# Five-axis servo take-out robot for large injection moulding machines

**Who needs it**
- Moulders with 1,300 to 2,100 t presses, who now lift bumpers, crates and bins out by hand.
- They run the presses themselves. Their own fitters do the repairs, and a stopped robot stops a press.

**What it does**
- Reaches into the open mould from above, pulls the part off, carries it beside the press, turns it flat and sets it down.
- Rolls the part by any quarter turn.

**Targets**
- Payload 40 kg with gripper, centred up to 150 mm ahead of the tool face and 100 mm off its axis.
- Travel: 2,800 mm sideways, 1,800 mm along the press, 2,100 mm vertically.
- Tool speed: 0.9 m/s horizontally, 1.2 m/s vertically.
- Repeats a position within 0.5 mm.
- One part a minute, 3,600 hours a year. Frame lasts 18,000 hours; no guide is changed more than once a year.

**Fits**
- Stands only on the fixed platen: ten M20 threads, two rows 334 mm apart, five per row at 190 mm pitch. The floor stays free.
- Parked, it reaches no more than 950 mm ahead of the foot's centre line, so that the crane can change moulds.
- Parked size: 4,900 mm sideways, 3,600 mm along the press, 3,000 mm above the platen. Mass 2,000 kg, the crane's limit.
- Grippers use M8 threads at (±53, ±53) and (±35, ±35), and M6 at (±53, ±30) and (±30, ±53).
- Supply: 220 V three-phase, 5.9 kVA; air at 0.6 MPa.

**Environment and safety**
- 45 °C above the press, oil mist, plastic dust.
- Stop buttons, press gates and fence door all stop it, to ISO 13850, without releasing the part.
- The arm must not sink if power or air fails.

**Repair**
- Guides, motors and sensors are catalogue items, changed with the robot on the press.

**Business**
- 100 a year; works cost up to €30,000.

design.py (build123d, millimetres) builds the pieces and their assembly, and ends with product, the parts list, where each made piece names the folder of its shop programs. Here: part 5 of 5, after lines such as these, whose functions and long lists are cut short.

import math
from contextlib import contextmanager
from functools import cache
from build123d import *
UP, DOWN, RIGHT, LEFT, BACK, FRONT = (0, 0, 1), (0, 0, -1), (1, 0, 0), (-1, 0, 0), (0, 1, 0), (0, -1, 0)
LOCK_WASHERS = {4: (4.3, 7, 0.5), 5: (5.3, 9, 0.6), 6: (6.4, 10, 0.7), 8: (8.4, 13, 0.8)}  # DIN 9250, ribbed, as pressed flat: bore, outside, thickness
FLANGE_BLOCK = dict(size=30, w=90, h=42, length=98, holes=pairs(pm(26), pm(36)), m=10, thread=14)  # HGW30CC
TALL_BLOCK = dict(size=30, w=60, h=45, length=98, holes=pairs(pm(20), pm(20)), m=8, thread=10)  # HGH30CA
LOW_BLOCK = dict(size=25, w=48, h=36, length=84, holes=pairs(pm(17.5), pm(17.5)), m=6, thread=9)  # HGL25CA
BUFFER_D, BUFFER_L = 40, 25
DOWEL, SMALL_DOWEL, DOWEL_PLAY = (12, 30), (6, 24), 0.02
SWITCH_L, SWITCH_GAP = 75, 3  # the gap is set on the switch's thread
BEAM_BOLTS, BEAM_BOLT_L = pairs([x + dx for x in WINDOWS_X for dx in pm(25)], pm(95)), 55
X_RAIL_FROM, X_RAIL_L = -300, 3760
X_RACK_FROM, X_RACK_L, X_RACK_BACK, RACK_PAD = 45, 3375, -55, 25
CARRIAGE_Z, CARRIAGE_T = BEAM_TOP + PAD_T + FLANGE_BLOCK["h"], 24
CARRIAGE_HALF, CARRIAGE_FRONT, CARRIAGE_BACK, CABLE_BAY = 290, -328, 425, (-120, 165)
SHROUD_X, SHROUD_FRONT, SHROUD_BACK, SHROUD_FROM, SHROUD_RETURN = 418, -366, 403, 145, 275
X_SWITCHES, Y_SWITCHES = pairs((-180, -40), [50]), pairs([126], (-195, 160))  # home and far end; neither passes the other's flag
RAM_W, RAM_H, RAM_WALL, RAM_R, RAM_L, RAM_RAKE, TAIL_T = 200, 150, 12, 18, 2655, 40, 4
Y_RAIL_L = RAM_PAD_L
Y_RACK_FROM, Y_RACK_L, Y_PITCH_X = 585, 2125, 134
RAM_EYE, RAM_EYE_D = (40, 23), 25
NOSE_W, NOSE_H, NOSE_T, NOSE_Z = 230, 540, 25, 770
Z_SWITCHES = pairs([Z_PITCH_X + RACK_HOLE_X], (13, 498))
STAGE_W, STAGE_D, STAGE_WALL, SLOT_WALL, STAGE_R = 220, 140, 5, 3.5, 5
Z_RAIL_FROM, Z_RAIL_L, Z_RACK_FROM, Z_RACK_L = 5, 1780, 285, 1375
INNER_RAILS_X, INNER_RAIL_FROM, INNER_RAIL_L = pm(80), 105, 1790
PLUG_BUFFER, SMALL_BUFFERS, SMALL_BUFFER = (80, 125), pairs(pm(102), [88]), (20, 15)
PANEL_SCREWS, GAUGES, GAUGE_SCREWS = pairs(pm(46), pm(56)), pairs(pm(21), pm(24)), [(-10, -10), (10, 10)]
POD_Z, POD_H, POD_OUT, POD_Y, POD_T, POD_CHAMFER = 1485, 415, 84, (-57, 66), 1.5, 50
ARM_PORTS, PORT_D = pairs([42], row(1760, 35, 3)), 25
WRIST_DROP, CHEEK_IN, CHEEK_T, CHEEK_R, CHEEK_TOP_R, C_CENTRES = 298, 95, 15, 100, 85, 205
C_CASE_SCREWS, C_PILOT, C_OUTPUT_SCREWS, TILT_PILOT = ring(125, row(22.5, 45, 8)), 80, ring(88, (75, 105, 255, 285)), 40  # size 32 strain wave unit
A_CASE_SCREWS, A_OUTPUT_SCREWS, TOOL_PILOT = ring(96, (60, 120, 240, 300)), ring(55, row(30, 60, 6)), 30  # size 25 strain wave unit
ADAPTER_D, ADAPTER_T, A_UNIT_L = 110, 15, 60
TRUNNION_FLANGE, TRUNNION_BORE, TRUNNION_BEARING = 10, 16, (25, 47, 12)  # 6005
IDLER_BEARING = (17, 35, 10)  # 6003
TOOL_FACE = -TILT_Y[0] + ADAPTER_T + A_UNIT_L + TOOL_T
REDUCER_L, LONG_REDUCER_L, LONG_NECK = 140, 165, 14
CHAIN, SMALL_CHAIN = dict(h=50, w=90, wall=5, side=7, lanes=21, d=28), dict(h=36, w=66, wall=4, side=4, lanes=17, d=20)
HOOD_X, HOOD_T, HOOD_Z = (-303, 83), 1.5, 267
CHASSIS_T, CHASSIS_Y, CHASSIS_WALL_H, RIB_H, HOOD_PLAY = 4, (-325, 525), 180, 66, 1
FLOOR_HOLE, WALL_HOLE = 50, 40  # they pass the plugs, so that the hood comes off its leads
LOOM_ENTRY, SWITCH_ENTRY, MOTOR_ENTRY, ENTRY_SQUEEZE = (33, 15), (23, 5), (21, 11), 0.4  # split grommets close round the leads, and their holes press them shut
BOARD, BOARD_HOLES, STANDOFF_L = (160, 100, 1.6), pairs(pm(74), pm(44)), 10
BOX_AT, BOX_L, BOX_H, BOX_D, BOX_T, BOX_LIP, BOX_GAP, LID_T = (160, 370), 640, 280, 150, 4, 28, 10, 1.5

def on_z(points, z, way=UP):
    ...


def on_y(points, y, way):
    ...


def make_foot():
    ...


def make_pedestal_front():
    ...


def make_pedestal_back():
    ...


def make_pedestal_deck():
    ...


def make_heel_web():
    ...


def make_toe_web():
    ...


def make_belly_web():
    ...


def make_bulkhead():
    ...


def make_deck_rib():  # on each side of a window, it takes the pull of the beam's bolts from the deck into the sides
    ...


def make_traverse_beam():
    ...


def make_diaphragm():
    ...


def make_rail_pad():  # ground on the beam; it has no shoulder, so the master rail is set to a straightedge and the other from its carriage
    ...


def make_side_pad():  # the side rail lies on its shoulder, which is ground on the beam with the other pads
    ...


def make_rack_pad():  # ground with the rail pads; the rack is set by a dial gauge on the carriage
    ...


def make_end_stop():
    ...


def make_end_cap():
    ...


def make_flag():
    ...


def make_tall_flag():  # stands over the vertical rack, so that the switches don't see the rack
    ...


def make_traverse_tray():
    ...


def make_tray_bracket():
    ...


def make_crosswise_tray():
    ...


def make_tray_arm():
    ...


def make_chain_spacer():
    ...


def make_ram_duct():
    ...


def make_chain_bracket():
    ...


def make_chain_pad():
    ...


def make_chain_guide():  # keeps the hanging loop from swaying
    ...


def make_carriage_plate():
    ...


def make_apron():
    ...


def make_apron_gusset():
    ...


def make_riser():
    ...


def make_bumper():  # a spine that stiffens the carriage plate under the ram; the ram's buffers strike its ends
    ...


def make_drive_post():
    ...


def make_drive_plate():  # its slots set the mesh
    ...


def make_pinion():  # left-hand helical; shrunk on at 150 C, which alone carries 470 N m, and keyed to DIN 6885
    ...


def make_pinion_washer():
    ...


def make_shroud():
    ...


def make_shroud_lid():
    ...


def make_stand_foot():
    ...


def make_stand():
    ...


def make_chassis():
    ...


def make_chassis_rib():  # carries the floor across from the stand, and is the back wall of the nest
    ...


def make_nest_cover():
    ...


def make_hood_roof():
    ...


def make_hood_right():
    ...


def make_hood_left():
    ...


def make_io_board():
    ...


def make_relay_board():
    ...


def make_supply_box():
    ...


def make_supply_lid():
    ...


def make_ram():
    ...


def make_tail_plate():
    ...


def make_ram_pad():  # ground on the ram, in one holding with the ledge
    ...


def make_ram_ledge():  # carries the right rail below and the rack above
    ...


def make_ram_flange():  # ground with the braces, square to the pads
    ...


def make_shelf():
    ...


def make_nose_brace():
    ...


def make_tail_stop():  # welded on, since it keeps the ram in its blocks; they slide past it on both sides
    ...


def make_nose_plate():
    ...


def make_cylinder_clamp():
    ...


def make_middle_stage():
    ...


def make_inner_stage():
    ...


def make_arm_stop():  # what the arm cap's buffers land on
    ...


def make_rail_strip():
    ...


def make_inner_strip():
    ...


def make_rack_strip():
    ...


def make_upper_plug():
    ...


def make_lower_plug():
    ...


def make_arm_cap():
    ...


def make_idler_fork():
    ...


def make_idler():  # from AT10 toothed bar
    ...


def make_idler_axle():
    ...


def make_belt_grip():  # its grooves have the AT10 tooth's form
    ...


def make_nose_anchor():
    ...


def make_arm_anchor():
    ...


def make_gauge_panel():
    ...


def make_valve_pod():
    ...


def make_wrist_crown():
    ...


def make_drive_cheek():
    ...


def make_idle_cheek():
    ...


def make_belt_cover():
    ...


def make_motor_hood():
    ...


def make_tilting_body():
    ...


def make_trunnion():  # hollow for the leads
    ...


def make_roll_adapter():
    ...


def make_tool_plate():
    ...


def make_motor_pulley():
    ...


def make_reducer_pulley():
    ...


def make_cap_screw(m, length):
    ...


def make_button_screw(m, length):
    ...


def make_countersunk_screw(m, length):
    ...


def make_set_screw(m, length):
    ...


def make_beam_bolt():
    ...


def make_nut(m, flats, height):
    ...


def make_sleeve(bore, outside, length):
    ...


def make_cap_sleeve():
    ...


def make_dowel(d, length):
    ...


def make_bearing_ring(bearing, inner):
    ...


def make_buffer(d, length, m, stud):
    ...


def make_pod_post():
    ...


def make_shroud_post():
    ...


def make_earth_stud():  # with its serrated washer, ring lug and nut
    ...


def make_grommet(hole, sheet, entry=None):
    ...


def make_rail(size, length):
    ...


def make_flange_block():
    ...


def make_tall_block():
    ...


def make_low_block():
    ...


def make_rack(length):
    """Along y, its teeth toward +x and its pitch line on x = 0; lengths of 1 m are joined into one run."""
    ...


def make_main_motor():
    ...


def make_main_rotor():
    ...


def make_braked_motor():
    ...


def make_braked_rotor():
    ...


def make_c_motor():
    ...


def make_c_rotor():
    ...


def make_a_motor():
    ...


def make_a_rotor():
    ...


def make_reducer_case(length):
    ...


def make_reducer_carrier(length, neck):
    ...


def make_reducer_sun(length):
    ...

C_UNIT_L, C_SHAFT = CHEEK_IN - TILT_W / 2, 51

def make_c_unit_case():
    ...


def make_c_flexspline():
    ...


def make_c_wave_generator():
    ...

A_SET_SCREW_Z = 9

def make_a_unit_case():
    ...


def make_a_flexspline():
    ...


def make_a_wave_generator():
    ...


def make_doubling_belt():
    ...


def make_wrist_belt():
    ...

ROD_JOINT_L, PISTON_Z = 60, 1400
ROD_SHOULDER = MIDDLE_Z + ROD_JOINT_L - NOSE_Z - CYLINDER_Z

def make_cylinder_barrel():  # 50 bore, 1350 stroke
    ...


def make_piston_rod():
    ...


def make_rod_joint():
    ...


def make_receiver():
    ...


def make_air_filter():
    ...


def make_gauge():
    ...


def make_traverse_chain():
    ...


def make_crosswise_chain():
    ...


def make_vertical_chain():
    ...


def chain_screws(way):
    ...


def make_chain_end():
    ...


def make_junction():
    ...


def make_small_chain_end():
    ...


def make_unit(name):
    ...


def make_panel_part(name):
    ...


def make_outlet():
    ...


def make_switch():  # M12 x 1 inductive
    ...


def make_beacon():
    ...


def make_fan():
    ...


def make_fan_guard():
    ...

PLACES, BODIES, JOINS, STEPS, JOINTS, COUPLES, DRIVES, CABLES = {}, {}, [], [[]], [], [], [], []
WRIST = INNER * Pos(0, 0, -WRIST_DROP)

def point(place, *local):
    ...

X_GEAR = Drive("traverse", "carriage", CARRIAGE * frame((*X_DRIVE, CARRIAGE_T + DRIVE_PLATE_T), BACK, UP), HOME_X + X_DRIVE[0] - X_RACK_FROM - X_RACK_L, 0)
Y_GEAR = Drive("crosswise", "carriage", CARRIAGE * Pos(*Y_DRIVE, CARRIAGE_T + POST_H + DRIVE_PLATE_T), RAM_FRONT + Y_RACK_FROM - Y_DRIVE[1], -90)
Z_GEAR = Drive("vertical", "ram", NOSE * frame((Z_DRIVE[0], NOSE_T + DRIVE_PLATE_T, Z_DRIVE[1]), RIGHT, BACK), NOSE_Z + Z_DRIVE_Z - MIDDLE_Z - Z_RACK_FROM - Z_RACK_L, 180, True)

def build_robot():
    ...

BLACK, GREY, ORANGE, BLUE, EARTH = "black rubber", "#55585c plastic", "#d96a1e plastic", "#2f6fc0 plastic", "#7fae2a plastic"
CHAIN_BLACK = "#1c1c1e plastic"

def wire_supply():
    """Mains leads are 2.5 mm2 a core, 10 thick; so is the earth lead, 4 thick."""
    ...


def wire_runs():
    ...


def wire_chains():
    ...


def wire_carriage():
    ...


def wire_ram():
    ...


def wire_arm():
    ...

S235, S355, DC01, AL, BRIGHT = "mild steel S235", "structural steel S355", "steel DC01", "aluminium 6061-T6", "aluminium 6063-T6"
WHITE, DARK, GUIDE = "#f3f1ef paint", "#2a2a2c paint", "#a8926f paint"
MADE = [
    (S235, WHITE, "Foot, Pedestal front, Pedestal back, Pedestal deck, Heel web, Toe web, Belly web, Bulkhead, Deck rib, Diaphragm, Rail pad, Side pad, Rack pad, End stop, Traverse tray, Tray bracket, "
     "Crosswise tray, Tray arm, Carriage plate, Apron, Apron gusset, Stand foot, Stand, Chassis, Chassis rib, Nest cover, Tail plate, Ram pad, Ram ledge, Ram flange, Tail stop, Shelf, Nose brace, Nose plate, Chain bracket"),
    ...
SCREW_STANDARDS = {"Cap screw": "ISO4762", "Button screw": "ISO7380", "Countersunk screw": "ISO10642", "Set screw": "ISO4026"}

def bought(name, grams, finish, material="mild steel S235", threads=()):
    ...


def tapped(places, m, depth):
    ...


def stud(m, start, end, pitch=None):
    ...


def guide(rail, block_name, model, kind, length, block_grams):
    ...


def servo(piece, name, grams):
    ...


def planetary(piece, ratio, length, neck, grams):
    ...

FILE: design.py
def piece_list():
    pieces = {name: {"folder": name.lower().replace(" ", "_"), "material": material, "finish": finish} for material, finish, names in MADE for name in names.split(", ")}
    for name in ("Hood roof", "Hood right", "Hood left"):
        pieces[name]["inside"] = DARK
    pieces["Carriage plate"]["threads"] = [dict(t, pitch=1) for t in tapped(on_z(X_SWITCHES + Y_SWITCHES, CARRIAGE_T), 12, CARRIAGE_T)]
    pieces["Nose plate"]["threads"] = [dict(t, pitch=1) for t in tapped(on_y(Z_SWITCHES, NOSE_T, BACK), 12, NOSE_T)]
    for name in PLACES:
        kind, _, size = name.rpartition(" ")
        if kind in SCREW_STANDARDS:
            pieces[name] = {"bought": f"{SCREW_STANDARDS[kind]} {size}", "finish": "blackened steel"}
    standard = {"Beam bolt": f"ISO4017 M16x{BEAM_BOLT_L}", "Dowel": "ISO2338 12x30", "Washer M10": "ISO7089 M10", "Switch nut": "ISO4035 M12x1", "Beacon nut": "ISO4035 M12", "Standoff": "STANDOFF M3x10",
                "Small dowel": "ISO2338 6x24", "Washer M6": "ISO7089 M6", "Nut M6": "ISO4032 M6",
                "Idler bearing inner": "BEARING 6003", "Idler bearing outer": "BEARING 6003", "Trunnion bearing inner": "BEARING 6005", "Trunnion bearing outer": "BEARING 6005"}
    c_unit, a_unit, cylinder = "strain wave reducer size 32, 80:1, with cross-roller bearing and input shaft", "strain wave reducer size 25, 100:1, with cross-roller bearing", "air cylinder 50 x 1350"
    chain, small_chain, nylon, steel = "cable chain 40 x 76", "cable chain 28 x 58", "PA6-GF30", "alloy steel 42CrMo4"
    pieces |= {name: {"bought": size} for name, size in standard.items()}
    pieces |= {f"Lock washer M{m}": bought(f"ribbed lock washer DIN 9250 M{m}", round(0.006 * (outside ** 2 - bore ** 2) * t, 1), "blackened steel", "spring steel") for m, (bore, outside, t) in LOCK_WASHERS.items()}
    pieces |= guide("Traverse rail", "Traverse block", "HGW30CC", FLANGE_BLOCK, X_RAIL_L, 1090) | guide("Crosswise rail", "Crosswise block", "HGW30CC", FLANGE_BLOCK, Y_RAIL_L, 1090)
    pieces |= guide("Middle rail", "Nose block", "HGH30CA", TALL_BLOCK, Z_RAIL_L, 880) | guide("Inner rail", "Inner block", "HGL25CA", LOW_BLOCK, INNER_RAIL_L, 420)
    pieces |= {f"{name} rack": bought(f"helical rack module 3, right-hand 19.528 deg, 29 x 29 x {length}, hardened", round(5.6 * length), "blackened steel", "steel C45") for name, length in (("Traverse", X_RACK_L), ("Crosswise", Y_RACK_L), ("Vertical", Z_RACK_L))}
    pieces |= servo("Traverse motor", "AC servo motor 220 V 1800 W 3000 rpm with 17-bit multi-turn absolute encoder", 7800)
    pieces |= servo("Crosswise motor", "AC servo motor 220 V 1700 W 3000 rpm with 17-bit multi-turn absolute encoder", 7600)
    pieces |= servo("Braked motor", "AC servo motor 220 V 1800 W 3000 rpm with 20 N m brake and 17-bit multi-turn absolute encoder", 9800)
    pieces |= servo("C motor", "AC servo motor 220 V 750 W 3000 rpm with brake and 17-bit multi-turn absolute encoder", 3300)
    pieces |= servo("A motor", "AC servo motor 220 V 400 W 3000 rpm with brake and 17-bit multi-turn absolute encoder", 1800)
    pieces |= planetary("Reducer", 10, REDUCER_L, 0, 7500) | planetary("Vertical reducer", 15, LONG_REDUCER_L, LONG_NECK, 9000)
    return pieces | {
        "C reducer": bought(c_unit, 1700, "steel", steel, tapped(on_z(C_CASE_SCREWS, 0, DOWN), 6, 14)),
        "C flexspline": bought(c_unit, 1600, "steel", steel, tapped(on_z(C_OUTPUT_SCREWS, C_UNIT_L), 8, 14)),
        "C wave generator": bought(c_unit, 600, "steel", steel),
        "A reducer": bought(a_unit, 900, "blackened steel", steel),
        "A flexspline": bought(a_unit, 550, "blackened steel", steel, tapped(on_z(A_OUTPUT_SCREWS, A_UNIT_L), 6, 14)),
        "A wave generator": bought(a_unit, 200, "steel", steel, tapped(on_y([(0, A_SET_SCREW_Z)], 14, BACK), 4, 7)),
        "Doubling belt": bought("open-ended toothed belt 50 AT10, 4270 long, steel cord", 1300, "#3a3a3c plastic", "TPU"),
        "Wrist belt": bought("toothed belt HTD 590-5M-15", 35, BLACK, "rubber CR"),
        "Balance cylinder": bought(cylinder, 4200, "#ddd6c0 paint", AL), "Piston rod": bought(cylinder, 3900, "chrome", "steel C45", stud(16, ROD_SHOULDER, ROD_SHOULDER - 20)),
        "Rod joint": bought("floating rod joint M16", 400, "zinc steel", threads=stud(16, 0, -18) + tapped(on_z([(0, 0)], ROD_JOINT_L), 16, 23)),
        "Buffer": bought("polyurethane buffer 40 x 25, M10", 70, "#d9772a plastic", "TPU", stud(10, 0, -14)),
        "Small buffer": bought("polyurethane buffer 20 x 15, M6", 14, "#d9772a plastic", "TPU", stud(6, 0, -12)),
        "Air receiver": bought("air receiver 5 l, 10 bar", 3400, WHITE, AL),
        "Air filter": bought("air filter regulator G1/2 with pressure switch", 650, "#4a4a4c paint", AL),
        "Balance regulator": bought("non-relieving air regulator G1/4 with check valve, 0.9 MPa safety valve and hand vent", 300, "aluminium", AL),
        "Valve island": bought("valve island, six 5/2 solenoid valves 24 V 1 W", 750, "aluminium", AL),
        "Vacuum ejector": bought("vacuum ejector 60 l/min", 70, "#2a2a2c plastic", nylon),
        "Vacuum switch": bought("digital vacuum switch 24 V 0.5 W", 40, "#c9c9c9 plastic", "ABS", tapped(on_z(GAUGE_SCREWS, 0, DOWN), 3, 7)),
        "Tool air outlet": bought("six-port push-in bulkhead block", 160, "aluminium", AL),
        "Traverse chain": bought(chain, 3600, CHAIN_BLACK, nylon), "Crosswise chain": bought(chain, 2800, CHAIN_BLACK, nylon),
        "Chain end": bought(chain, 90, CHAIN_BLACK, nylon, tapped(chain_screws(UP) + chain_screws(DOWN), 5, CHAIN["wall"])),
        "Vertical chain": bought(small_chain, 1500, CHAIN_BLACK, nylon), "Small chain end": bought(small_chain, 50, CHAIN_BLACK, nylon),
        "Junction": bought("junction block with keyed plugs and air bulkhead", 350, "#55585c paint", AL, tapped(chain_screws(UP) + chain_screws(DOWN), 5, 9)),
        "Arm junction": bought("junction block with keyed plugs and air bulkhead, small", 280, "#55585c paint", AL),
        "Loom connector": bought("heavy-duty connector 16B, 4 x 40 A and 36 x 10 A", 450, "#55585c paint", AL),
        "Drive controller": bought("five-axis servo drive and controller 220 V 5.9 kVA with quick stop input, dynamic brakes and encoder battery", 9500, "#2a2a2c paint", AL),
        "Braking resistor": bought("braking resistor 15 ohm 500 W with thermal cut-out", 1400, "aluminium", AL),
        "Fan": bought("fan 120 x 25, 24 V 4 W", 180, "#1c1c1e plastic", "PBT-GF30"),
        "Fan guard": bought("finger guard with filter mat for a 120 fan", 50, "zinc steel"),
        "Beacon": bought("amber LED beacon 24 V 3 W", 160, "#4a4020 plastic", "PC", stud(12, 0, -14)),
        "Proximity switch": bought("inductive proximity switch M12 x 1, flush, 4 mm, 24 V", 35, "chrome", "brass C360", stud(12, 0, SWITCH_L - 6, 1)),
        "Circuit breaker": bought("circuit breaker 3-pole C20", 380, "#dcdcdc plastic", "PA6 V0"),
        "Control breaker": bought("circuit breaker 2-pole C4", 250, "#dcdcdc plastic", "PA6 V0"),
        "Safety relay": bought("safety relay 24 V 4 W, two channels, monitored reset, two instant and two 0.5 s delayed contacts", 250, "#e0c020 plastic", "PA6 V0"),
        "Mains filter": bought("mains filter 3-phase 250 V 25 A", 900, "zinc steel"),
        "Contactor": bought("safety contactor 3-pole 25 A with mirror contact and make contact, 24 V coil 5 W with suppressor", 420, "#55585c plastic", "PA6 V0"),
        "Power supply": bought("power supply 220 V to 24 V 6.5 A 150 W", 550, "aluminium", AL),
        "Isolator": bought("isolator switch 3-pole 32 A", 180, "#c8281e plastic", "PA6 V0"),
        "Stop button": bought("emergency stop button, four break contacts", 90, "#c8281e plastic", "PA6 V0"),
        "Mains inlet": bought("keyed mains inlet 3P + earth 32 A", 140, "#55585c plastic", "PA6 V0"),
        "Press socket": bought("keyed socket for the press interface, 26 pins", 110, "#55585c plastic", "PA6 V0"),
        "Pendant socket": bought("keyed socket for the pendant, 14 pins", 90, "#55585c plastic", "PA6 V0"),
        "Fence socket": bought("keyed socket for the switch of the fence door, 4 pins", 70, "#55585c plastic", "PA6 V0"),
        "Cap sleeve": bought("flanged compression limiter sleeve for M5, 7 x 3.5", 1, "zinc steel"),
        "Box spacer": bought("spacer sleeve 6.6 x 16 x 10", 13, "zinc steel"),
        "Pod post": bought("hexagon spacer M5 x 84", 20, "aluminium", AL, stud(5, 0, -6) + tapped(on_z([(0, 0)], POD_OUT), 5, 14)),
        "Shroud post": bought("hexagon spacer M10 to M6 x 128", 250, "zinc steel", threads=stud(10, 0, -15) + tapped(on_z([(0, 0)], SHROUD_X - CARRIAGE_HALF), 6, 14)),
        "Floor grommet": bought("split grommet 50 for two cables of 14", 16, BLACK, "rubber EPDM"), "Wall grommet": bought("split grommet 40 for cables of 10 and 6", 8, BLACK, "rubber EPDM"),
        "Switch grommet": bought("split grommet 50 for four cables of 4", 19, BLACK, "rubber EPDM"),
        "Arm grommet": bought("grommet 25 for 5 mm wall", 5, BLACK, "rubber EPDM"), "Ram grommet": bought("grommet 25 for 12 mm wall", 6, BLACK, "rubber EPDM"),
        "Cheek grommet": bought("grommet 25 for 15 mm wall", 7, BLACK, "rubber EPDM"),
        "Earth stud": bought("clinch earth stud M5 with serrated lock washer, ring lug and nut", 8, "zinc steel", "bolt steel 23MnB4"),
    }


if __name__ == "__main__":
    build_robot()
    for wire in (wire_supply, wire_runs, wire_chains, wire_carriage, wire_ram, wire_arm):
        wire()
    assembly = Compound(children=[
        *[place * make_foot() for place in PLACES["Foot"]],  # Foot
        *[place * make_pedestal_back() for place in PLACES["Pedestal back"]],  # Pedestal back
        *[place * make_pedestal_deck() for place in PLACES["Pedestal deck"]],  # Pedestal deck
        *[place * make_bulkhead() for place in PLACES["Bulkhead"]],  # Bulkhead
        *[place * make_deck_rib() for place in PLACES["Deck rib"]],  # Deck rib
        *[place * make_heel_web() for place in PLACES["Heel web"]],  # Heel web
        *[place * make_toe_web() for place in PLACES["Toe web"]],  # Toe web
        *[place * make_belly_web() for place in PLACES["Belly web"]],  # Belly web
        *[place * make_pedestal_front() for place in PLACES["Pedestal front"]],  # Pedestal front
        *[place * make_dowel(*DOWEL) for place in PLACES["Dowel"]],  # Dowel
        *[place * make_traverse_beam() for place in PLACES["Traverse beam"]],  # Traverse beam
        *[place * make_diaphragm() for place in PLACES["Diaphragm"]],  # Diaphragm
        *[place * make_rail_pad() for place in PLACES["Rail pad"]],  # Rail pad
        *[place * make_side_pad() for place in PLACES["Side pad"]],  # Side pad
        *[place * make_rack_pad() for place in PLACES["Rack pad"]],  # Rack pad
        *[place * make_beam_bolt() for place in PLACES["Beam bolt"]],  # Beam bolt
        *[place * make_rail(30, X_RAIL_L) for place in PLACES["Traverse rail"]],  # Traverse rail
        *[place * make_flange_block() for place in PLACES["Traverse block"]],  # Traverse block
        *[place * make_rack(X_RACK_L) for place in PLACES["Traverse rack"]],  # Traverse rack
        *[place * make_flag() for place in PLACES["Flag"]],  # Flag
        *[place * make_end_stop() for place in PLACES["End stop"]],  # End stop
        *[place * make_buffer(BUFFER_D, BUFFER_L, 10, 14) for place in PLACES["Buffer"]],  # Buffer
        *[place * make_end_cap() for place in PLACES["End cap"]],  # End cap
        *[place * make_cap_sleeve() for place in PLACES["Cap sleeve"]],  # Cap sleeve
        *[place * make_traverse_tray() for place in PLACES["Traverse tray"]],  # Traverse tray
        *[place * make_tray_bracket() for place in PLACES["Tray bracket"]],  # Tray bracket
        *[place * make_chain_end() for place in PLACES["Chain end"]],  # Chain end
        *[place * make_traverse_chain() for place in PLACES["Traverse chain"]],  # Traverse chain
        *[place * make_sleeve(6.6, 16, BOX_GAP) for place in PLACES["Box spacer"]],  # Box spacer
        *[place * make_supply_box() for place in PLACES["Supply box"]],  # Supply box
        *[place * make_sleeve(3, 4.2, STANDOFF_L) for place in PLACES["Standoff"]],  # Standoff
        *[place * make_earth_stud() for place in PLACES["Earth stud"]],  # Earth stud
        *[place * make_relay_board() for place in PLACES["Relay board"]],  # Relay board
        *[place * make_unit("Circuit breaker") for place in PLACES["Circuit breaker"]],  # Circuit breaker
        *[place * make_unit("Mains filter") for place in PLACES["Mains filter"]],  # Mains filter
        *[place * make_unit("Contactor") for place in PLACES["Contactor"]],  # Contactor
        *[place * make_unit("Power supply") for place in PLACES["Power supply"]],  # Power supply
        *[place * make_unit("Control breaker") for place in PLACES["Control breaker"]],  # Control breaker
        *[place * make_unit("Safety relay") for place in PLACES["Safety relay"]],  # Safety relay
        *[place * make_panel_part("Isolator") for place in PLACES["Isolator"]],  # Isolator
        *[place * make_panel_part("Stop button") for place in PLACES["Stop button"]],  # Stop button
        *[place * make_panel_part("Mains inlet") for place in PLACES["Mains inlet"]],  # Mains inlet
        *[place * make_panel_part("Press socket") for place in PLACES["Press socket"]],  # Press socket
        *[place * make_panel_part("Fence socket") for place in PLACES["Fence socket"]],  # Fence socket
        *[place * make_panel_part("Pendant socket") for place in PLACES["Pendant socket"]],  # Pendant socket
        *[place * make_outlet() for place in PLACES["Loom connector"]],  # Loom connector
        *[place * make_supply_lid() for place in PLACES["Supply lid"]],  # Supply lid
        *[place * make_air_filter() for place in PLACES["Air filter"]],  # Air filter
        *[place * make_apron() for place in PLACES["Apron"]],  # Apron
        *[place * make_apron_gusset() for place in PLACES["Apron gusset"]],  # Apron gusset
        *[place * make_carriage_plate() for place in PLACES["Carriage plate"]],  # Carriage plate
        *[place * make_drive_post() for place in PLACES["Drive post"]],  # Drive post
        *[place * make_bumper() for place in PLACES["Bumper"]],  # Bumper
        *[place * make_switch() for place in PLACES["Proximity switch"]],  # Proximity switch
        *[place * make_nut(12, 18, 6) for place in PLACES["Switch nut"]],  # Switch nut
        *[place * make_crosswise_tray() for place in PLACES["Crosswise tray"]],  # Crosswise tray
        *[place * make_tray_arm() for place in PLACES["Tray arm"]],  # Tray arm
        *[place * make_junction() for place in PLACES["Junction"]],  # Junction
        *[place * make_crosswise_chain() for place in PLACES["Crosswise chain"]],  # Crosswise chain
        *[place * make_chain_spacer() for place in PLACES["Chain spacer"]],  # Chain spacer
        *[place * make_reducer_carrier(REDUCER_L, 0) for place in PLACES["Reducer carrier"]],  # Reducer carrier
        *[place * make_reducer_sun(REDUCER_L) for place in PLACES["Reducer sun"]],  # Reducer sun
        *[place * make_reducer_case(REDUCER_L) for place in PLACES["Reducer"]],  # Reducer
        *[place * make_drive_plate() for place in PLACES["Drive plate"]],  # Drive plate
        *[place * make_pinion() for place in PLACES["Pinion"]],  # Pinion
        *[place * make_pinion_washer() for place in PLACES["Pinion washer"]],  # Pinion washer
        *[place * make_sleeve(10.5, 20, 2) for place in PLACES["Washer M10"]],  # Washer M10
        *[place * make_riser() for place in PLACES["Riser"]],  # Riser
        *[place * make_ram() for place in PLACES["Ram"]],  # Ram
        *[place * make_ram_flange() for place in PLACES["Ram flange"]],  # Ram flange
        *[place * make_shelf() for place in PLACES["Shelf"]],  # Shelf
        *[place * make_nose_brace() for place in PLACES["Nose brace"]],  # Nose brace
        *[place * make_ram_pad() for place in PLACES["Ram pad"]],  # Ram pad
        *[place * make_ram_ledge() for place in PLACES["Ram ledge"]],  # Ram ledge
        *[place * make_tail_plate() for place in PLACES["Tail plate"]],  # Tail plate
        *[place * make_tail_stop() for place in PLACES["Tail stop"]],  # Tail stop
        *[place * make_grommet(RAM_EYE_D, RAM_WALL) for place in PLACES["Ram grommet"]],  # Ram grommet
        *[place * make_rail(30, Y_RAIL_L) for place in PLACES["Crosswise rail"]],  # Crosswise rail
        *[place * make_rack(Y_RACK_L) for place in PLACES["Crosswise rack"]],  # Crosswise rack
        *[place * make_nose_plate() for place in PLACES["Nose plate"]],  # Nose plate
        *[place * make_middle_stage() for place in PLACES["Middle stage"]],  # Middle stage
        *[place * make_rail_strip() for place in PLACES["Rail strip"]],  # Rail strip
        *[place * make_rack_strip() for place in PLACES["Rack strip"]],  # Rack strip
        *[place * make_lower_plug() for place in PLACES["Lower plug"]],  # Lower plug
        *[place * make_upper_plug() for place in PLACES["Upper plug"]],  # Upper plug
        *[place * make_chain_guide() for place in PLACES["Chain guide"]],  # Chain guide

        *[place * make_idler_fork() for place in PLACES["Idler fork"]],  # Idler fork
        *[place * make_idler() for place in PLACES["Idler"]],  # Idler
        *[place * make_idler_axle() for place in PLACES["Idler axle"]],  # Idler axle
        *[place * make_bearing_ring(IDLER_BEARING, True) for place in PLACES["Idler bearing inner"]],  # Idler bearing inner
        *[place * make_bearing_ring(IDLER_BEARING, False) for place in PLACES["Idler bearing outer"]],  # Idler bearing outer
        *[place * make_belt_grip() for place in PLACES["Belt grip"]],  # Belt grip
        *[place * make_doubling_belt() for place in PLACES["Doubling belt"]],  # Doubling belt
        *[place * make_nose_anchor() for place in PLACES["Nose anchor"]],  # Nose anchor
        *[place * make_arm_anchor() for place in PLACES["Arm anchor"]],  # Arm anchor
        *[place * make_arm_stop() for place in PLACES["Arm stop"]],  # Arm stop
        *[place * make_inner_stage() for place in PLACES["Inner stage"]],  # Inner stage
        *[place * make_inner_strip() for place in PLACES["Inner strip"]],  # Inner strip
        *[place * make_rail(25, INNER_RAIL_L) for place in PLACES["Inner rail"]],  # Inner rail
        *[place * make_low_block() for place in PLACES["Inner block"]],  # Inner block
        *[place * make_arm_cap() for place in PLACES["Arm cap"]],  # Arm cap
        *[place * make_buffer(*SMALL_BUFFER, 6, 12) for place in PLACES["Small buffer"]],  # Small buffer
        *[place * make_gauge_panel() for place in PLACES["Gauge panel"]],  # Gauge panel
        *[place * make_gauge() for place in PLACES["Vacuum switch"]],  # Vacuum switch
        *[place * make_unit("Valve island") for place in PLACES["Valve island"]],  # Valve island
        *[place * make_unit("Arm junction") for place in PLACES["Arm junction"]],  # Arm junction
        *[place * make_unit("Vacuum ejector") for place in PLACES["Vacuum ejector"]],  # Vacuum ejector
        *[place * make_unit("Tool air outlet") for place in PLACES["Tool air outlet"]],  # Tool air outlet
        *[place * make_grommet(PORT_D, STAGE_WALL) for place in PLACES["Arm grommet"]],  # Arm grommet
        *[place * make_chain_pad() for place in PLACES["Chain pad"]],  # Chain pad
        *[place * make_small_chain_end() for place in PLACES["Small chain end"]],  # Small chain end
        *[place * make_pod_post() for place in PLACES["Pod post"]],  # Pod post
        *[place * make_valve_pod() for place in PLACES["Valve pod"]],  # Valve pod
        *[place * make_tall_block() for place in PLACES["Nose block"]],  # Nose block
        *[place * make_rail(30, Z_RAIL_L) for place in PLACES["Middle rail"]],  # Middle rail
        *[place * make_rack(Z_RACK_L) for place in PLACES["Vertical rack"]],  # Vertical rack
        *[place * make_tall_flag() for place in PLACES["Tall flag"]],  # Tall flag
        *[place * make_rod_joint() for place in PLACES["Rod joint"]],  # Rod joint
        *[place * make_reducer_carrier(LONG_REDUCER_L, LONG_NECK) for place in PLACES["Vertical reducer carrier"]],  # Vertical reducer carrier
        *[place * make_reducer_sun(LONG_REDUCER_L) for place in PLACES["Vertical reducer sun"]],  # Vertical reducer sun
        *[place * make_reducer_case(LONG_REDUCER_L) for place in PLACES["Vertical reducer"]],  # Vertical reducer
        *[place * make_braked_motor() for place in PLACES["Braked motor"]],  # Braked motor
        *[place * make_braked_rotor() for place in PLACES["Braked motor rotor"]],  # Braked motor rotor
        *[place * make_cylinder_clamp() for place in PLACES["Cylinder clamp"]],  # Cylinder clamp
        *[place * make_cylinder_barrel() for place in PLACES["Balance cylinder"]],  # Balance cylinder
        *[place * make_piston_rod() for place in PLACES["Piston rod"]],  # Piston rod
        *[place * make_flange_block() for place in PLACES["Crosswise block"]],  # Crosswise block
        *[place * make_ram_duct() for place in PLACES["Ram duct"]],  # Ram duct
        *[place * make_receiver() for place in PLACES["Air receiver"]],  # Air receiver
        *[place * make_unit("Balance regulator") for place in PLACES["Balance regulator"]],  # Balance regulator
        *[place * make_chain_bracket() for place in PLACES["Chain bracket"]],  # Chain bracket
        *[place * make_vertical_chain() for place in PLACES["Vertical chain"]],  # Vertical chain
        *[place * make_stand_foot() for place in PLACES["Stand foot"]],  # Stand foot
        *[place * make_stand() for place in PLACES["Stand"]],  # Stand
        *[place * make_chassis() for place in PLACES["Chassis"]],  # Chassis
        *[place * make_chassis_rib() for place in PLACES["Chassis rib"]],  # Chassis rib
        *[place * make_nest_cover() for place in PLACES["Nest cover"]],  # Nest cover
        *[place * make_grommet(FLOOR_HOLE, CHASSIS_T, LOOM_ENTRY) for place in PLACES["Floor grommet"]],  # Floor grommet
        *[place * make_grommet(FLOOR_HOLE, CHASSIS_T, SWITCH_ENTRY) for place in PLACES["Switch grommet"]],  # Switch grommet
        *[place * make_fan() for place in PLACES["Fan"]],  # Fan
        *[place * make_fan_guard() for place in PLACES["Fan guard"]],  # Fan guard
        *[place * make_io_board() for place in PLACES["IO board"]],  # IO board
        *[place * make_unit("Drive controller") for place in PLACES["Drive controller"]],  # Drive controller
        *[place * make_unit("Braking resistor") for place in PLACES["Braking resistor"]],  # Braking resistor
        *[place * make_hood_roof() for place in PLACES["Hood roof"]],  # Hood roof
        *[place * make_hood_right() for place in PLACES["Hood right"]],  # Hood right
        *[place * make_hood_left() for place in PLACES["Hood left"]],  # Hood left
        *[place * make_grommet(WALL_HOLE, HOOD_T, MOTOR_ENTRY) for place in PLACES["Wall grommet"]],  # Wall grommet
        *[place * make_beacon() for place in PLACES["Beacon"]],  # Beacon
        *[place * make_nut(12, 18, 6) for place in PLACES["Beacon nut"]],  # Beacon nut
        *[place * make_main_motor() for place in PLACES["Traverse motor"]],  # Traverse motor
        *[place * make_main_rotor() for place in PLACES["Traverse motor rotor"]],  # Traverse motor rotor
        *[place * make_main_motor() for place in PLACES["Crosswise motor"]],  # Crosswise motor
        *[place * make_main_rotor() for place in PLACES["Crosswise motor rotor"]],  # Crosswise motor rotor
        *[place * make_shroud_post() for place in PLACES["Shroud post"]],  # Shroud post
        *[place * make_shroud() for place in PLACES["Shroud"]],  # Shroud
        *[place * make_shroud_lid() for place in PLACES["Shroud lid"]],  # Shroud lid
        *[place * make_tilting_body() for place in PLACES["Tilting body"]],  # Tilting body
        *[place * make_roll_adapter() for place in PLACES["Roll adapter"]],  # Roll adapter
        *[place * make_a_motor() for place in PLACES["A motor"]],  # A motor
        *[place * make_a_rotor() for place in PLACES["A motor rotor"]],  # A motor rotor
        *[place * make_a_wave_generator() for place in PLACES["A wave generator"]],  # A wave generator
        *[place * make_a_flexspline() for place in PLACES["A flexspline"]],  # A flexspline
        *[place * make_a_unit_case() for place in PLACES["A reducer"]],  # A reducer
        *[place * make_c_wave_generator() for place in PLACES["C wave generator"]],  # C wave generator
        *[place * make_c_flexspline() for place in PLACES["C flexspline"]],  # C flexspline
        *[place * make_c_unit_case() for place in PLACES["C reducer"]],  # C reducer
        *[place * make_trunnion() for place in PLACES["Trunnion"]],  # Trunnion
        *[place * make_bearing_ring(TRUNNION_BEARING, True) for place in PLACES["Trunnion bearing inner"]],  # Trunnion bearing inner
        *[place * make_bearing_ring(TRUNNION_BEARING, False) for place in PLACES["Trunnion bearing outer"]],  # Trunnion bearing outer
        *[place * make_drive_cheek() for place in PLACES["Drive cheek"]],  # Drive cheek
        *[place * make_c_motor() for place in PLACES["C motor"]],  # C motor
        *[place * make_c_rotor() for place in PLACES["C motor rotor"]],  # C motor rotor
        *[place * make_sleeve(6.4, 12, 1.6) for place in PLACES["Washer M6"]],  # Washer M6
        *[place * make_nut(6, 10, 5.2) for place in PLACES["Nut M6"]],  # Nut M6
        *[place * make_wrist_crown() for place in PLACES["Wrist crown"]],  # Wrist crown
        *[place * make_dowel(*SMALL_DOWEL) for place in PLACES["Small dowel"]],  # Small dowel
        *[place * make_motor_hood() for place in PLACES["Motor hood"]],  # Motor hood
        *[place * make_idle_cheek() for place in PLACES["Idle cheek"]],  # Idle cheek
        *[place * make_grommet(PORT_D, CHEEK_T) for place in PLACES["Cheek grommet"]],  # Cheek grommet
        *[place * make_motor_pulley() for place in PLACES["Motor pulley"]],  # Motor pulley
        *[place * make_reducer_pulley() for place in PLACES["Reducer pulley"]],  # Reducer pulley
        *[place * make_wrist_belt() for place in PLACES["Wrist belt"]],  # Wrist belt
        *[place * make_belt_cover() for place in PLACES["Belt cover"]],  # Belt cover
        *[place * make_tool_plate() for place in PLACES["Tool plate"]],  # Tool plate
        *[place * make_sleeve(*LOCK_WASHERS[4]) for place in PLACES["Lock washer M4"]],  # Lock washer M4
        *[place * make_sleeve(*LOCK_WASHERS[5]) for place in PLACES["Lock washer M5"]],  # Lock washer M5
        *[place * make_sleeve(*LOCK_WASHERS[6]) for place in PLACES["Lock washer M6"]],  # Lock washer M6
        *[place * make_sleeve(*LOCK_WASHERS[8]) for place in PLACES["Lock washer M8"]],  # Lock washer M8
        *[place * make_button_screw(4, 8) for place in PLACES["Button screw M4x8"]],  # Button screw M4x8
        *[place * make_button_screw(5, 8) for place in PLACES["Button screw M5x8"]],  # Button screw M5x8
        *[place * make_button_screw(5, 20) for place in PLACES["Button screw M5x20"]],  # Button screw M5x20
        *[place * make_button_screw(6, 12) for place in PLACES["Button screw M6x12"]],  # Button screw M6x12
        *[place * make_button_screw(6, 16) for place in PLACES["Button screw M6x16"]],  # Button screw M6x16
        *[place * make_button_screw(8, 20) for place in PLACES["Button screw M8x20"]],  # Button screw M8x20
        *[place * make_cap_screw(3, 8) for place in PLACES["Cap screw M3x8"]],  # Cap screw M3x8
        *[place * make_cap_screw(4, 8) for place in PLACES["Cap screw M4x8"]],  # Cap screw M4x8
        *[place * make_cap_screw(4, 25) for place in PLACES["Cap screw M4x25"]],  # Cap screw M4x25
        *[place * make_cap_screw(4, 30) for place in PLACES["Cap screw M4x30"]],  # Cap screw M4x30
        *[place * make_cap_screw(4, 40) for place in PLACES["Cap screw M4x40"]],  # Cap screw M4x40
        *[place * make_cap_screw(5, 20) for place in PLACES["Cap screw M5x20"]],  # Cap screw M5x20
        *[place * make_cap_screw(5, 25) for place in PLACES["Cap screw M5x25"]],  # Cap screw M5x25
        *[place * make_cap_screw(5, 50) for place in PLACES["Cap screw M5x50"]],  # Cap screw M5x50
        *[place * make_cap_screw(6, 12) for place in PLACES["Cap screw M6x12"]],  # Cap screw M6x12
        *[place * make_cap_screw(6, 16) for place in PLACES["Cap screw M6x16"]],  # Cap screw M6x16
        *[place * make_cap_screw(6, 20) for place in PLACES["Cap screw M6x20"]],  # Cap screw M6x20
        *[place * make_cap_screw(6, 25) for place in PLACES["Cap screw M6x25"]],  # Cap screw M6x25
        *[place * make_cap_screw(6, 30) for place in PLACES["Cap screw M6x30"]],  # Cap screw M6x30
        *[place * make_cap_screw(6, 35) for place in PLACES["Cap screw M6x35"]],  # Cap screw M6x35
        *[place * make_cap_screw(6, 60) for place in PLACES["Cap screw M6x60"]],  # Cap screw M6x60
        *[place * make_cap_screw(8, 20) for place in PLACES["Cap screw M8x20"]],  # Cap screw M8x20
        *[place * make_cap_screw(8, 25) for place in PLACES["Cap screw M8x25"]],  # Cap screw M8x25
        *[place * make_cap_screw(8, 30) for place in PLACES["Cap screw M8x30"]],  # Cap screw M8x30
        *[place * make_cap_screw(8, 35) for place in PLACES["Cap screw M8x35"]],  # Cap screw M8x35
        *[place * make_cap_screw(8, 110) for place in PLACES["Cap screw M8x110"]],  # Cap screw M8x110
        *[place * make_cap_screw(10, 20) for place in PLACES["Cap screw M10x20"]],  # Cap screw M10x20
        *[place * make_cap_screw(10, 25) for place in PLACES["Cap screw M10x25"]],  # Cap screw M10x25
        *[place * make_cap_screw(10, 30) for place in PLACES["Cap screw M10x30"]],  # Cap screw M10x30
        *[place * make_cap_screw(10, 35) for place in PLACES["Cap screw M10x35"]],  # Cap screw M10x35
        *[place * make_cap_screw(10, 50) for place in PLACES["Cap screw M10x50"]],  # Cap screw M10x50
        *[place * make_cap_screw(10, 80) for place in PLACES["Cap screw M10x80"]],  # Cap screw M10x80
        *[place * make_cap_screw(12, 30) for place in PLACES["Cap screw M12x30"]],  # Cap screw M12x30
        *[place * make_countersunk_screw(6, 40) for place in PLACES["Countersunk screw M6x40"]],  # Countersunk screw M6x40
        *[place * make_countersunk_screw(6, 55) for place in PLACES["Countersunk screw M6x55"]],  # Countersunk screw M6x55
        *[place * make_set_screw(4, 6) for place in PLACES["Set screw M4x6"]],  # Set screw M4x6
        *[place * make_set_screw(5, 8) for place in PLACES["Set screw M5x8"]],  # Set screw M5x8
        *[place * make_set_screw(8, 20) for place in PLACES["Set screw M8x20"]],  # Set screw M8x20
    ])
    product = {
        "name": "Five-axis servo take-out robot",
        "yearly": 100,
        "pieces": piece_list(),
        "bodies": BODIES,
        "joins": JOINS,
        "joints": sorted(JOINTS, key=lambda j: ("base", "carriage", "ram", "middle", "inner", "flip").index(j["on"])),
        "couples": COUPLES,
        # Arm and payload weigh 2820 N at the vertical rack. The cylinder carries 740 N of it at the top and over 1000 N at the bottom, and the motor the rest; without air the brake holds 9400 N.
        "drives": DRIVES,
        "tools": [{"on": "Tool plate-1", "at": point(WRIST, 0, -TOOL_FACE, 0), "payload_kg": 40}],
        # 220 V three-phase, 5.9 kVA (16 A): mains inlet, isolator, C20 breaker, filter, two contactors in series, loom connector, power loom of the traverse chain, drive controller.
        # Earth: inlet, the studs of box and lid, power loom, controller, the studs of chassis and hood; each motor and the link that it is bolted to by its own lead.
        # 24 V, 6.5 A: power supply behind a C4 breaker; 1.6 A by the signal loom to controller, valves and IO board (1 A fuse); 1.7 A to the brakes through both contactors; 0.9 A to the relay board (2 A fuse), safety relay and pendant.
        # Traverse and crosswise motors (8 A, 24 A peak) and their encoders: controller axes 1 and 2, through the wall grommets.
        # Vertical motor (8 A, 24 A peak), its brake (24 V 0.9 A) and encoder: axis 3, by the crosswise chain and the ram's junction.
        # C and A motors (4 A and 2.6 A, three times that at peak), their brakes (24 V 0.4 A each) and encoders: axes 4 and 5, by the crosswise and vertical chains and down the arm.
        # Six proximity switches on the IO board: each is on over the braking distance before its end, where the controller must be slowing, and goes off 2 mm past the soft limit, which trips the axis.
        # Pressure switch and four vacuum switches: inputs of the controller. Its battery keeps the encoders' turns; C and A are zeroed once, with a square on the tool plate.
        # Beacon and fan: outputs of the IO board. Six valves: outputs of the controller.
        # Stop button, pendant stop, press stop, press gates and fence door lie in series in both channels of the safety relay. It drops the press's permits and calls a quick stop at once (0.2 s from full speed),
        # and opens both contactors 0.5 s later, which closes the brakes; the grip stays. If the mains fail, the dynamic brakes short the traverse and crosswise motors.
        # The relay closes again only by the pendant's reset button, through both mirror contacts. Stop button and pendant stop each have two more contacts, in the press's own stop circuit.
        # Air, 0.6 MPa: filter regulator, hose in all three chains, valve island, ejectors, tool outlet; a branch fills the receiver and the balance cylinder to 0.45 MPa through a check valve, and they trade that air as the arm moves.
        # The chains' thick cables are sleeves that hold the separate power, encoder and signal leads
        "cables": CABLES,
        "order": STEPS[0],  # every screw goes in with medium thread locker
        "show": [
            {"move": {"crosswise": 1100}, "seconds": 0.8},
            {"move": {"vertical": 900}, "seconds": 1},  # into the open mould
            {"move": {"crosswise": 1400}, "seconds": 0.4},  # onto the moulding
            {"move": {"crosswise": 1000}, "seconds": 0.4},
            {"move": {"vertical": 0}, "seconds": 1},
            {"move": {"traverse": 3000, "C": 90, "A": 90}, "seconds": 2},  # out along the beam, turning the part flat
            {"move": {"vertical": 700}, "seconds": 0.8},
            {"move": {"vertical": 0}, "seconds": 0.7},
            {"move": {"traverse": 0, "crosswise": 0, "C": 0, "A": 0}, "seconds": 1.6},
        ],
        "spec": {"size": [4380, 3223, 2654], "grams": 1840000, "volts": 220, "watts": 5900, "mates": [["Tool plate-1", "M8"], ["Tool plate-1", "M6"]]},
        "carries": [{"on": ["Tool plate-1"], "newtons": 400}],
        "stands": False,
        "mounted": ["Foot-1"],  # ten M20 to the top of the press, inside its fence; racks and belt run open
    }
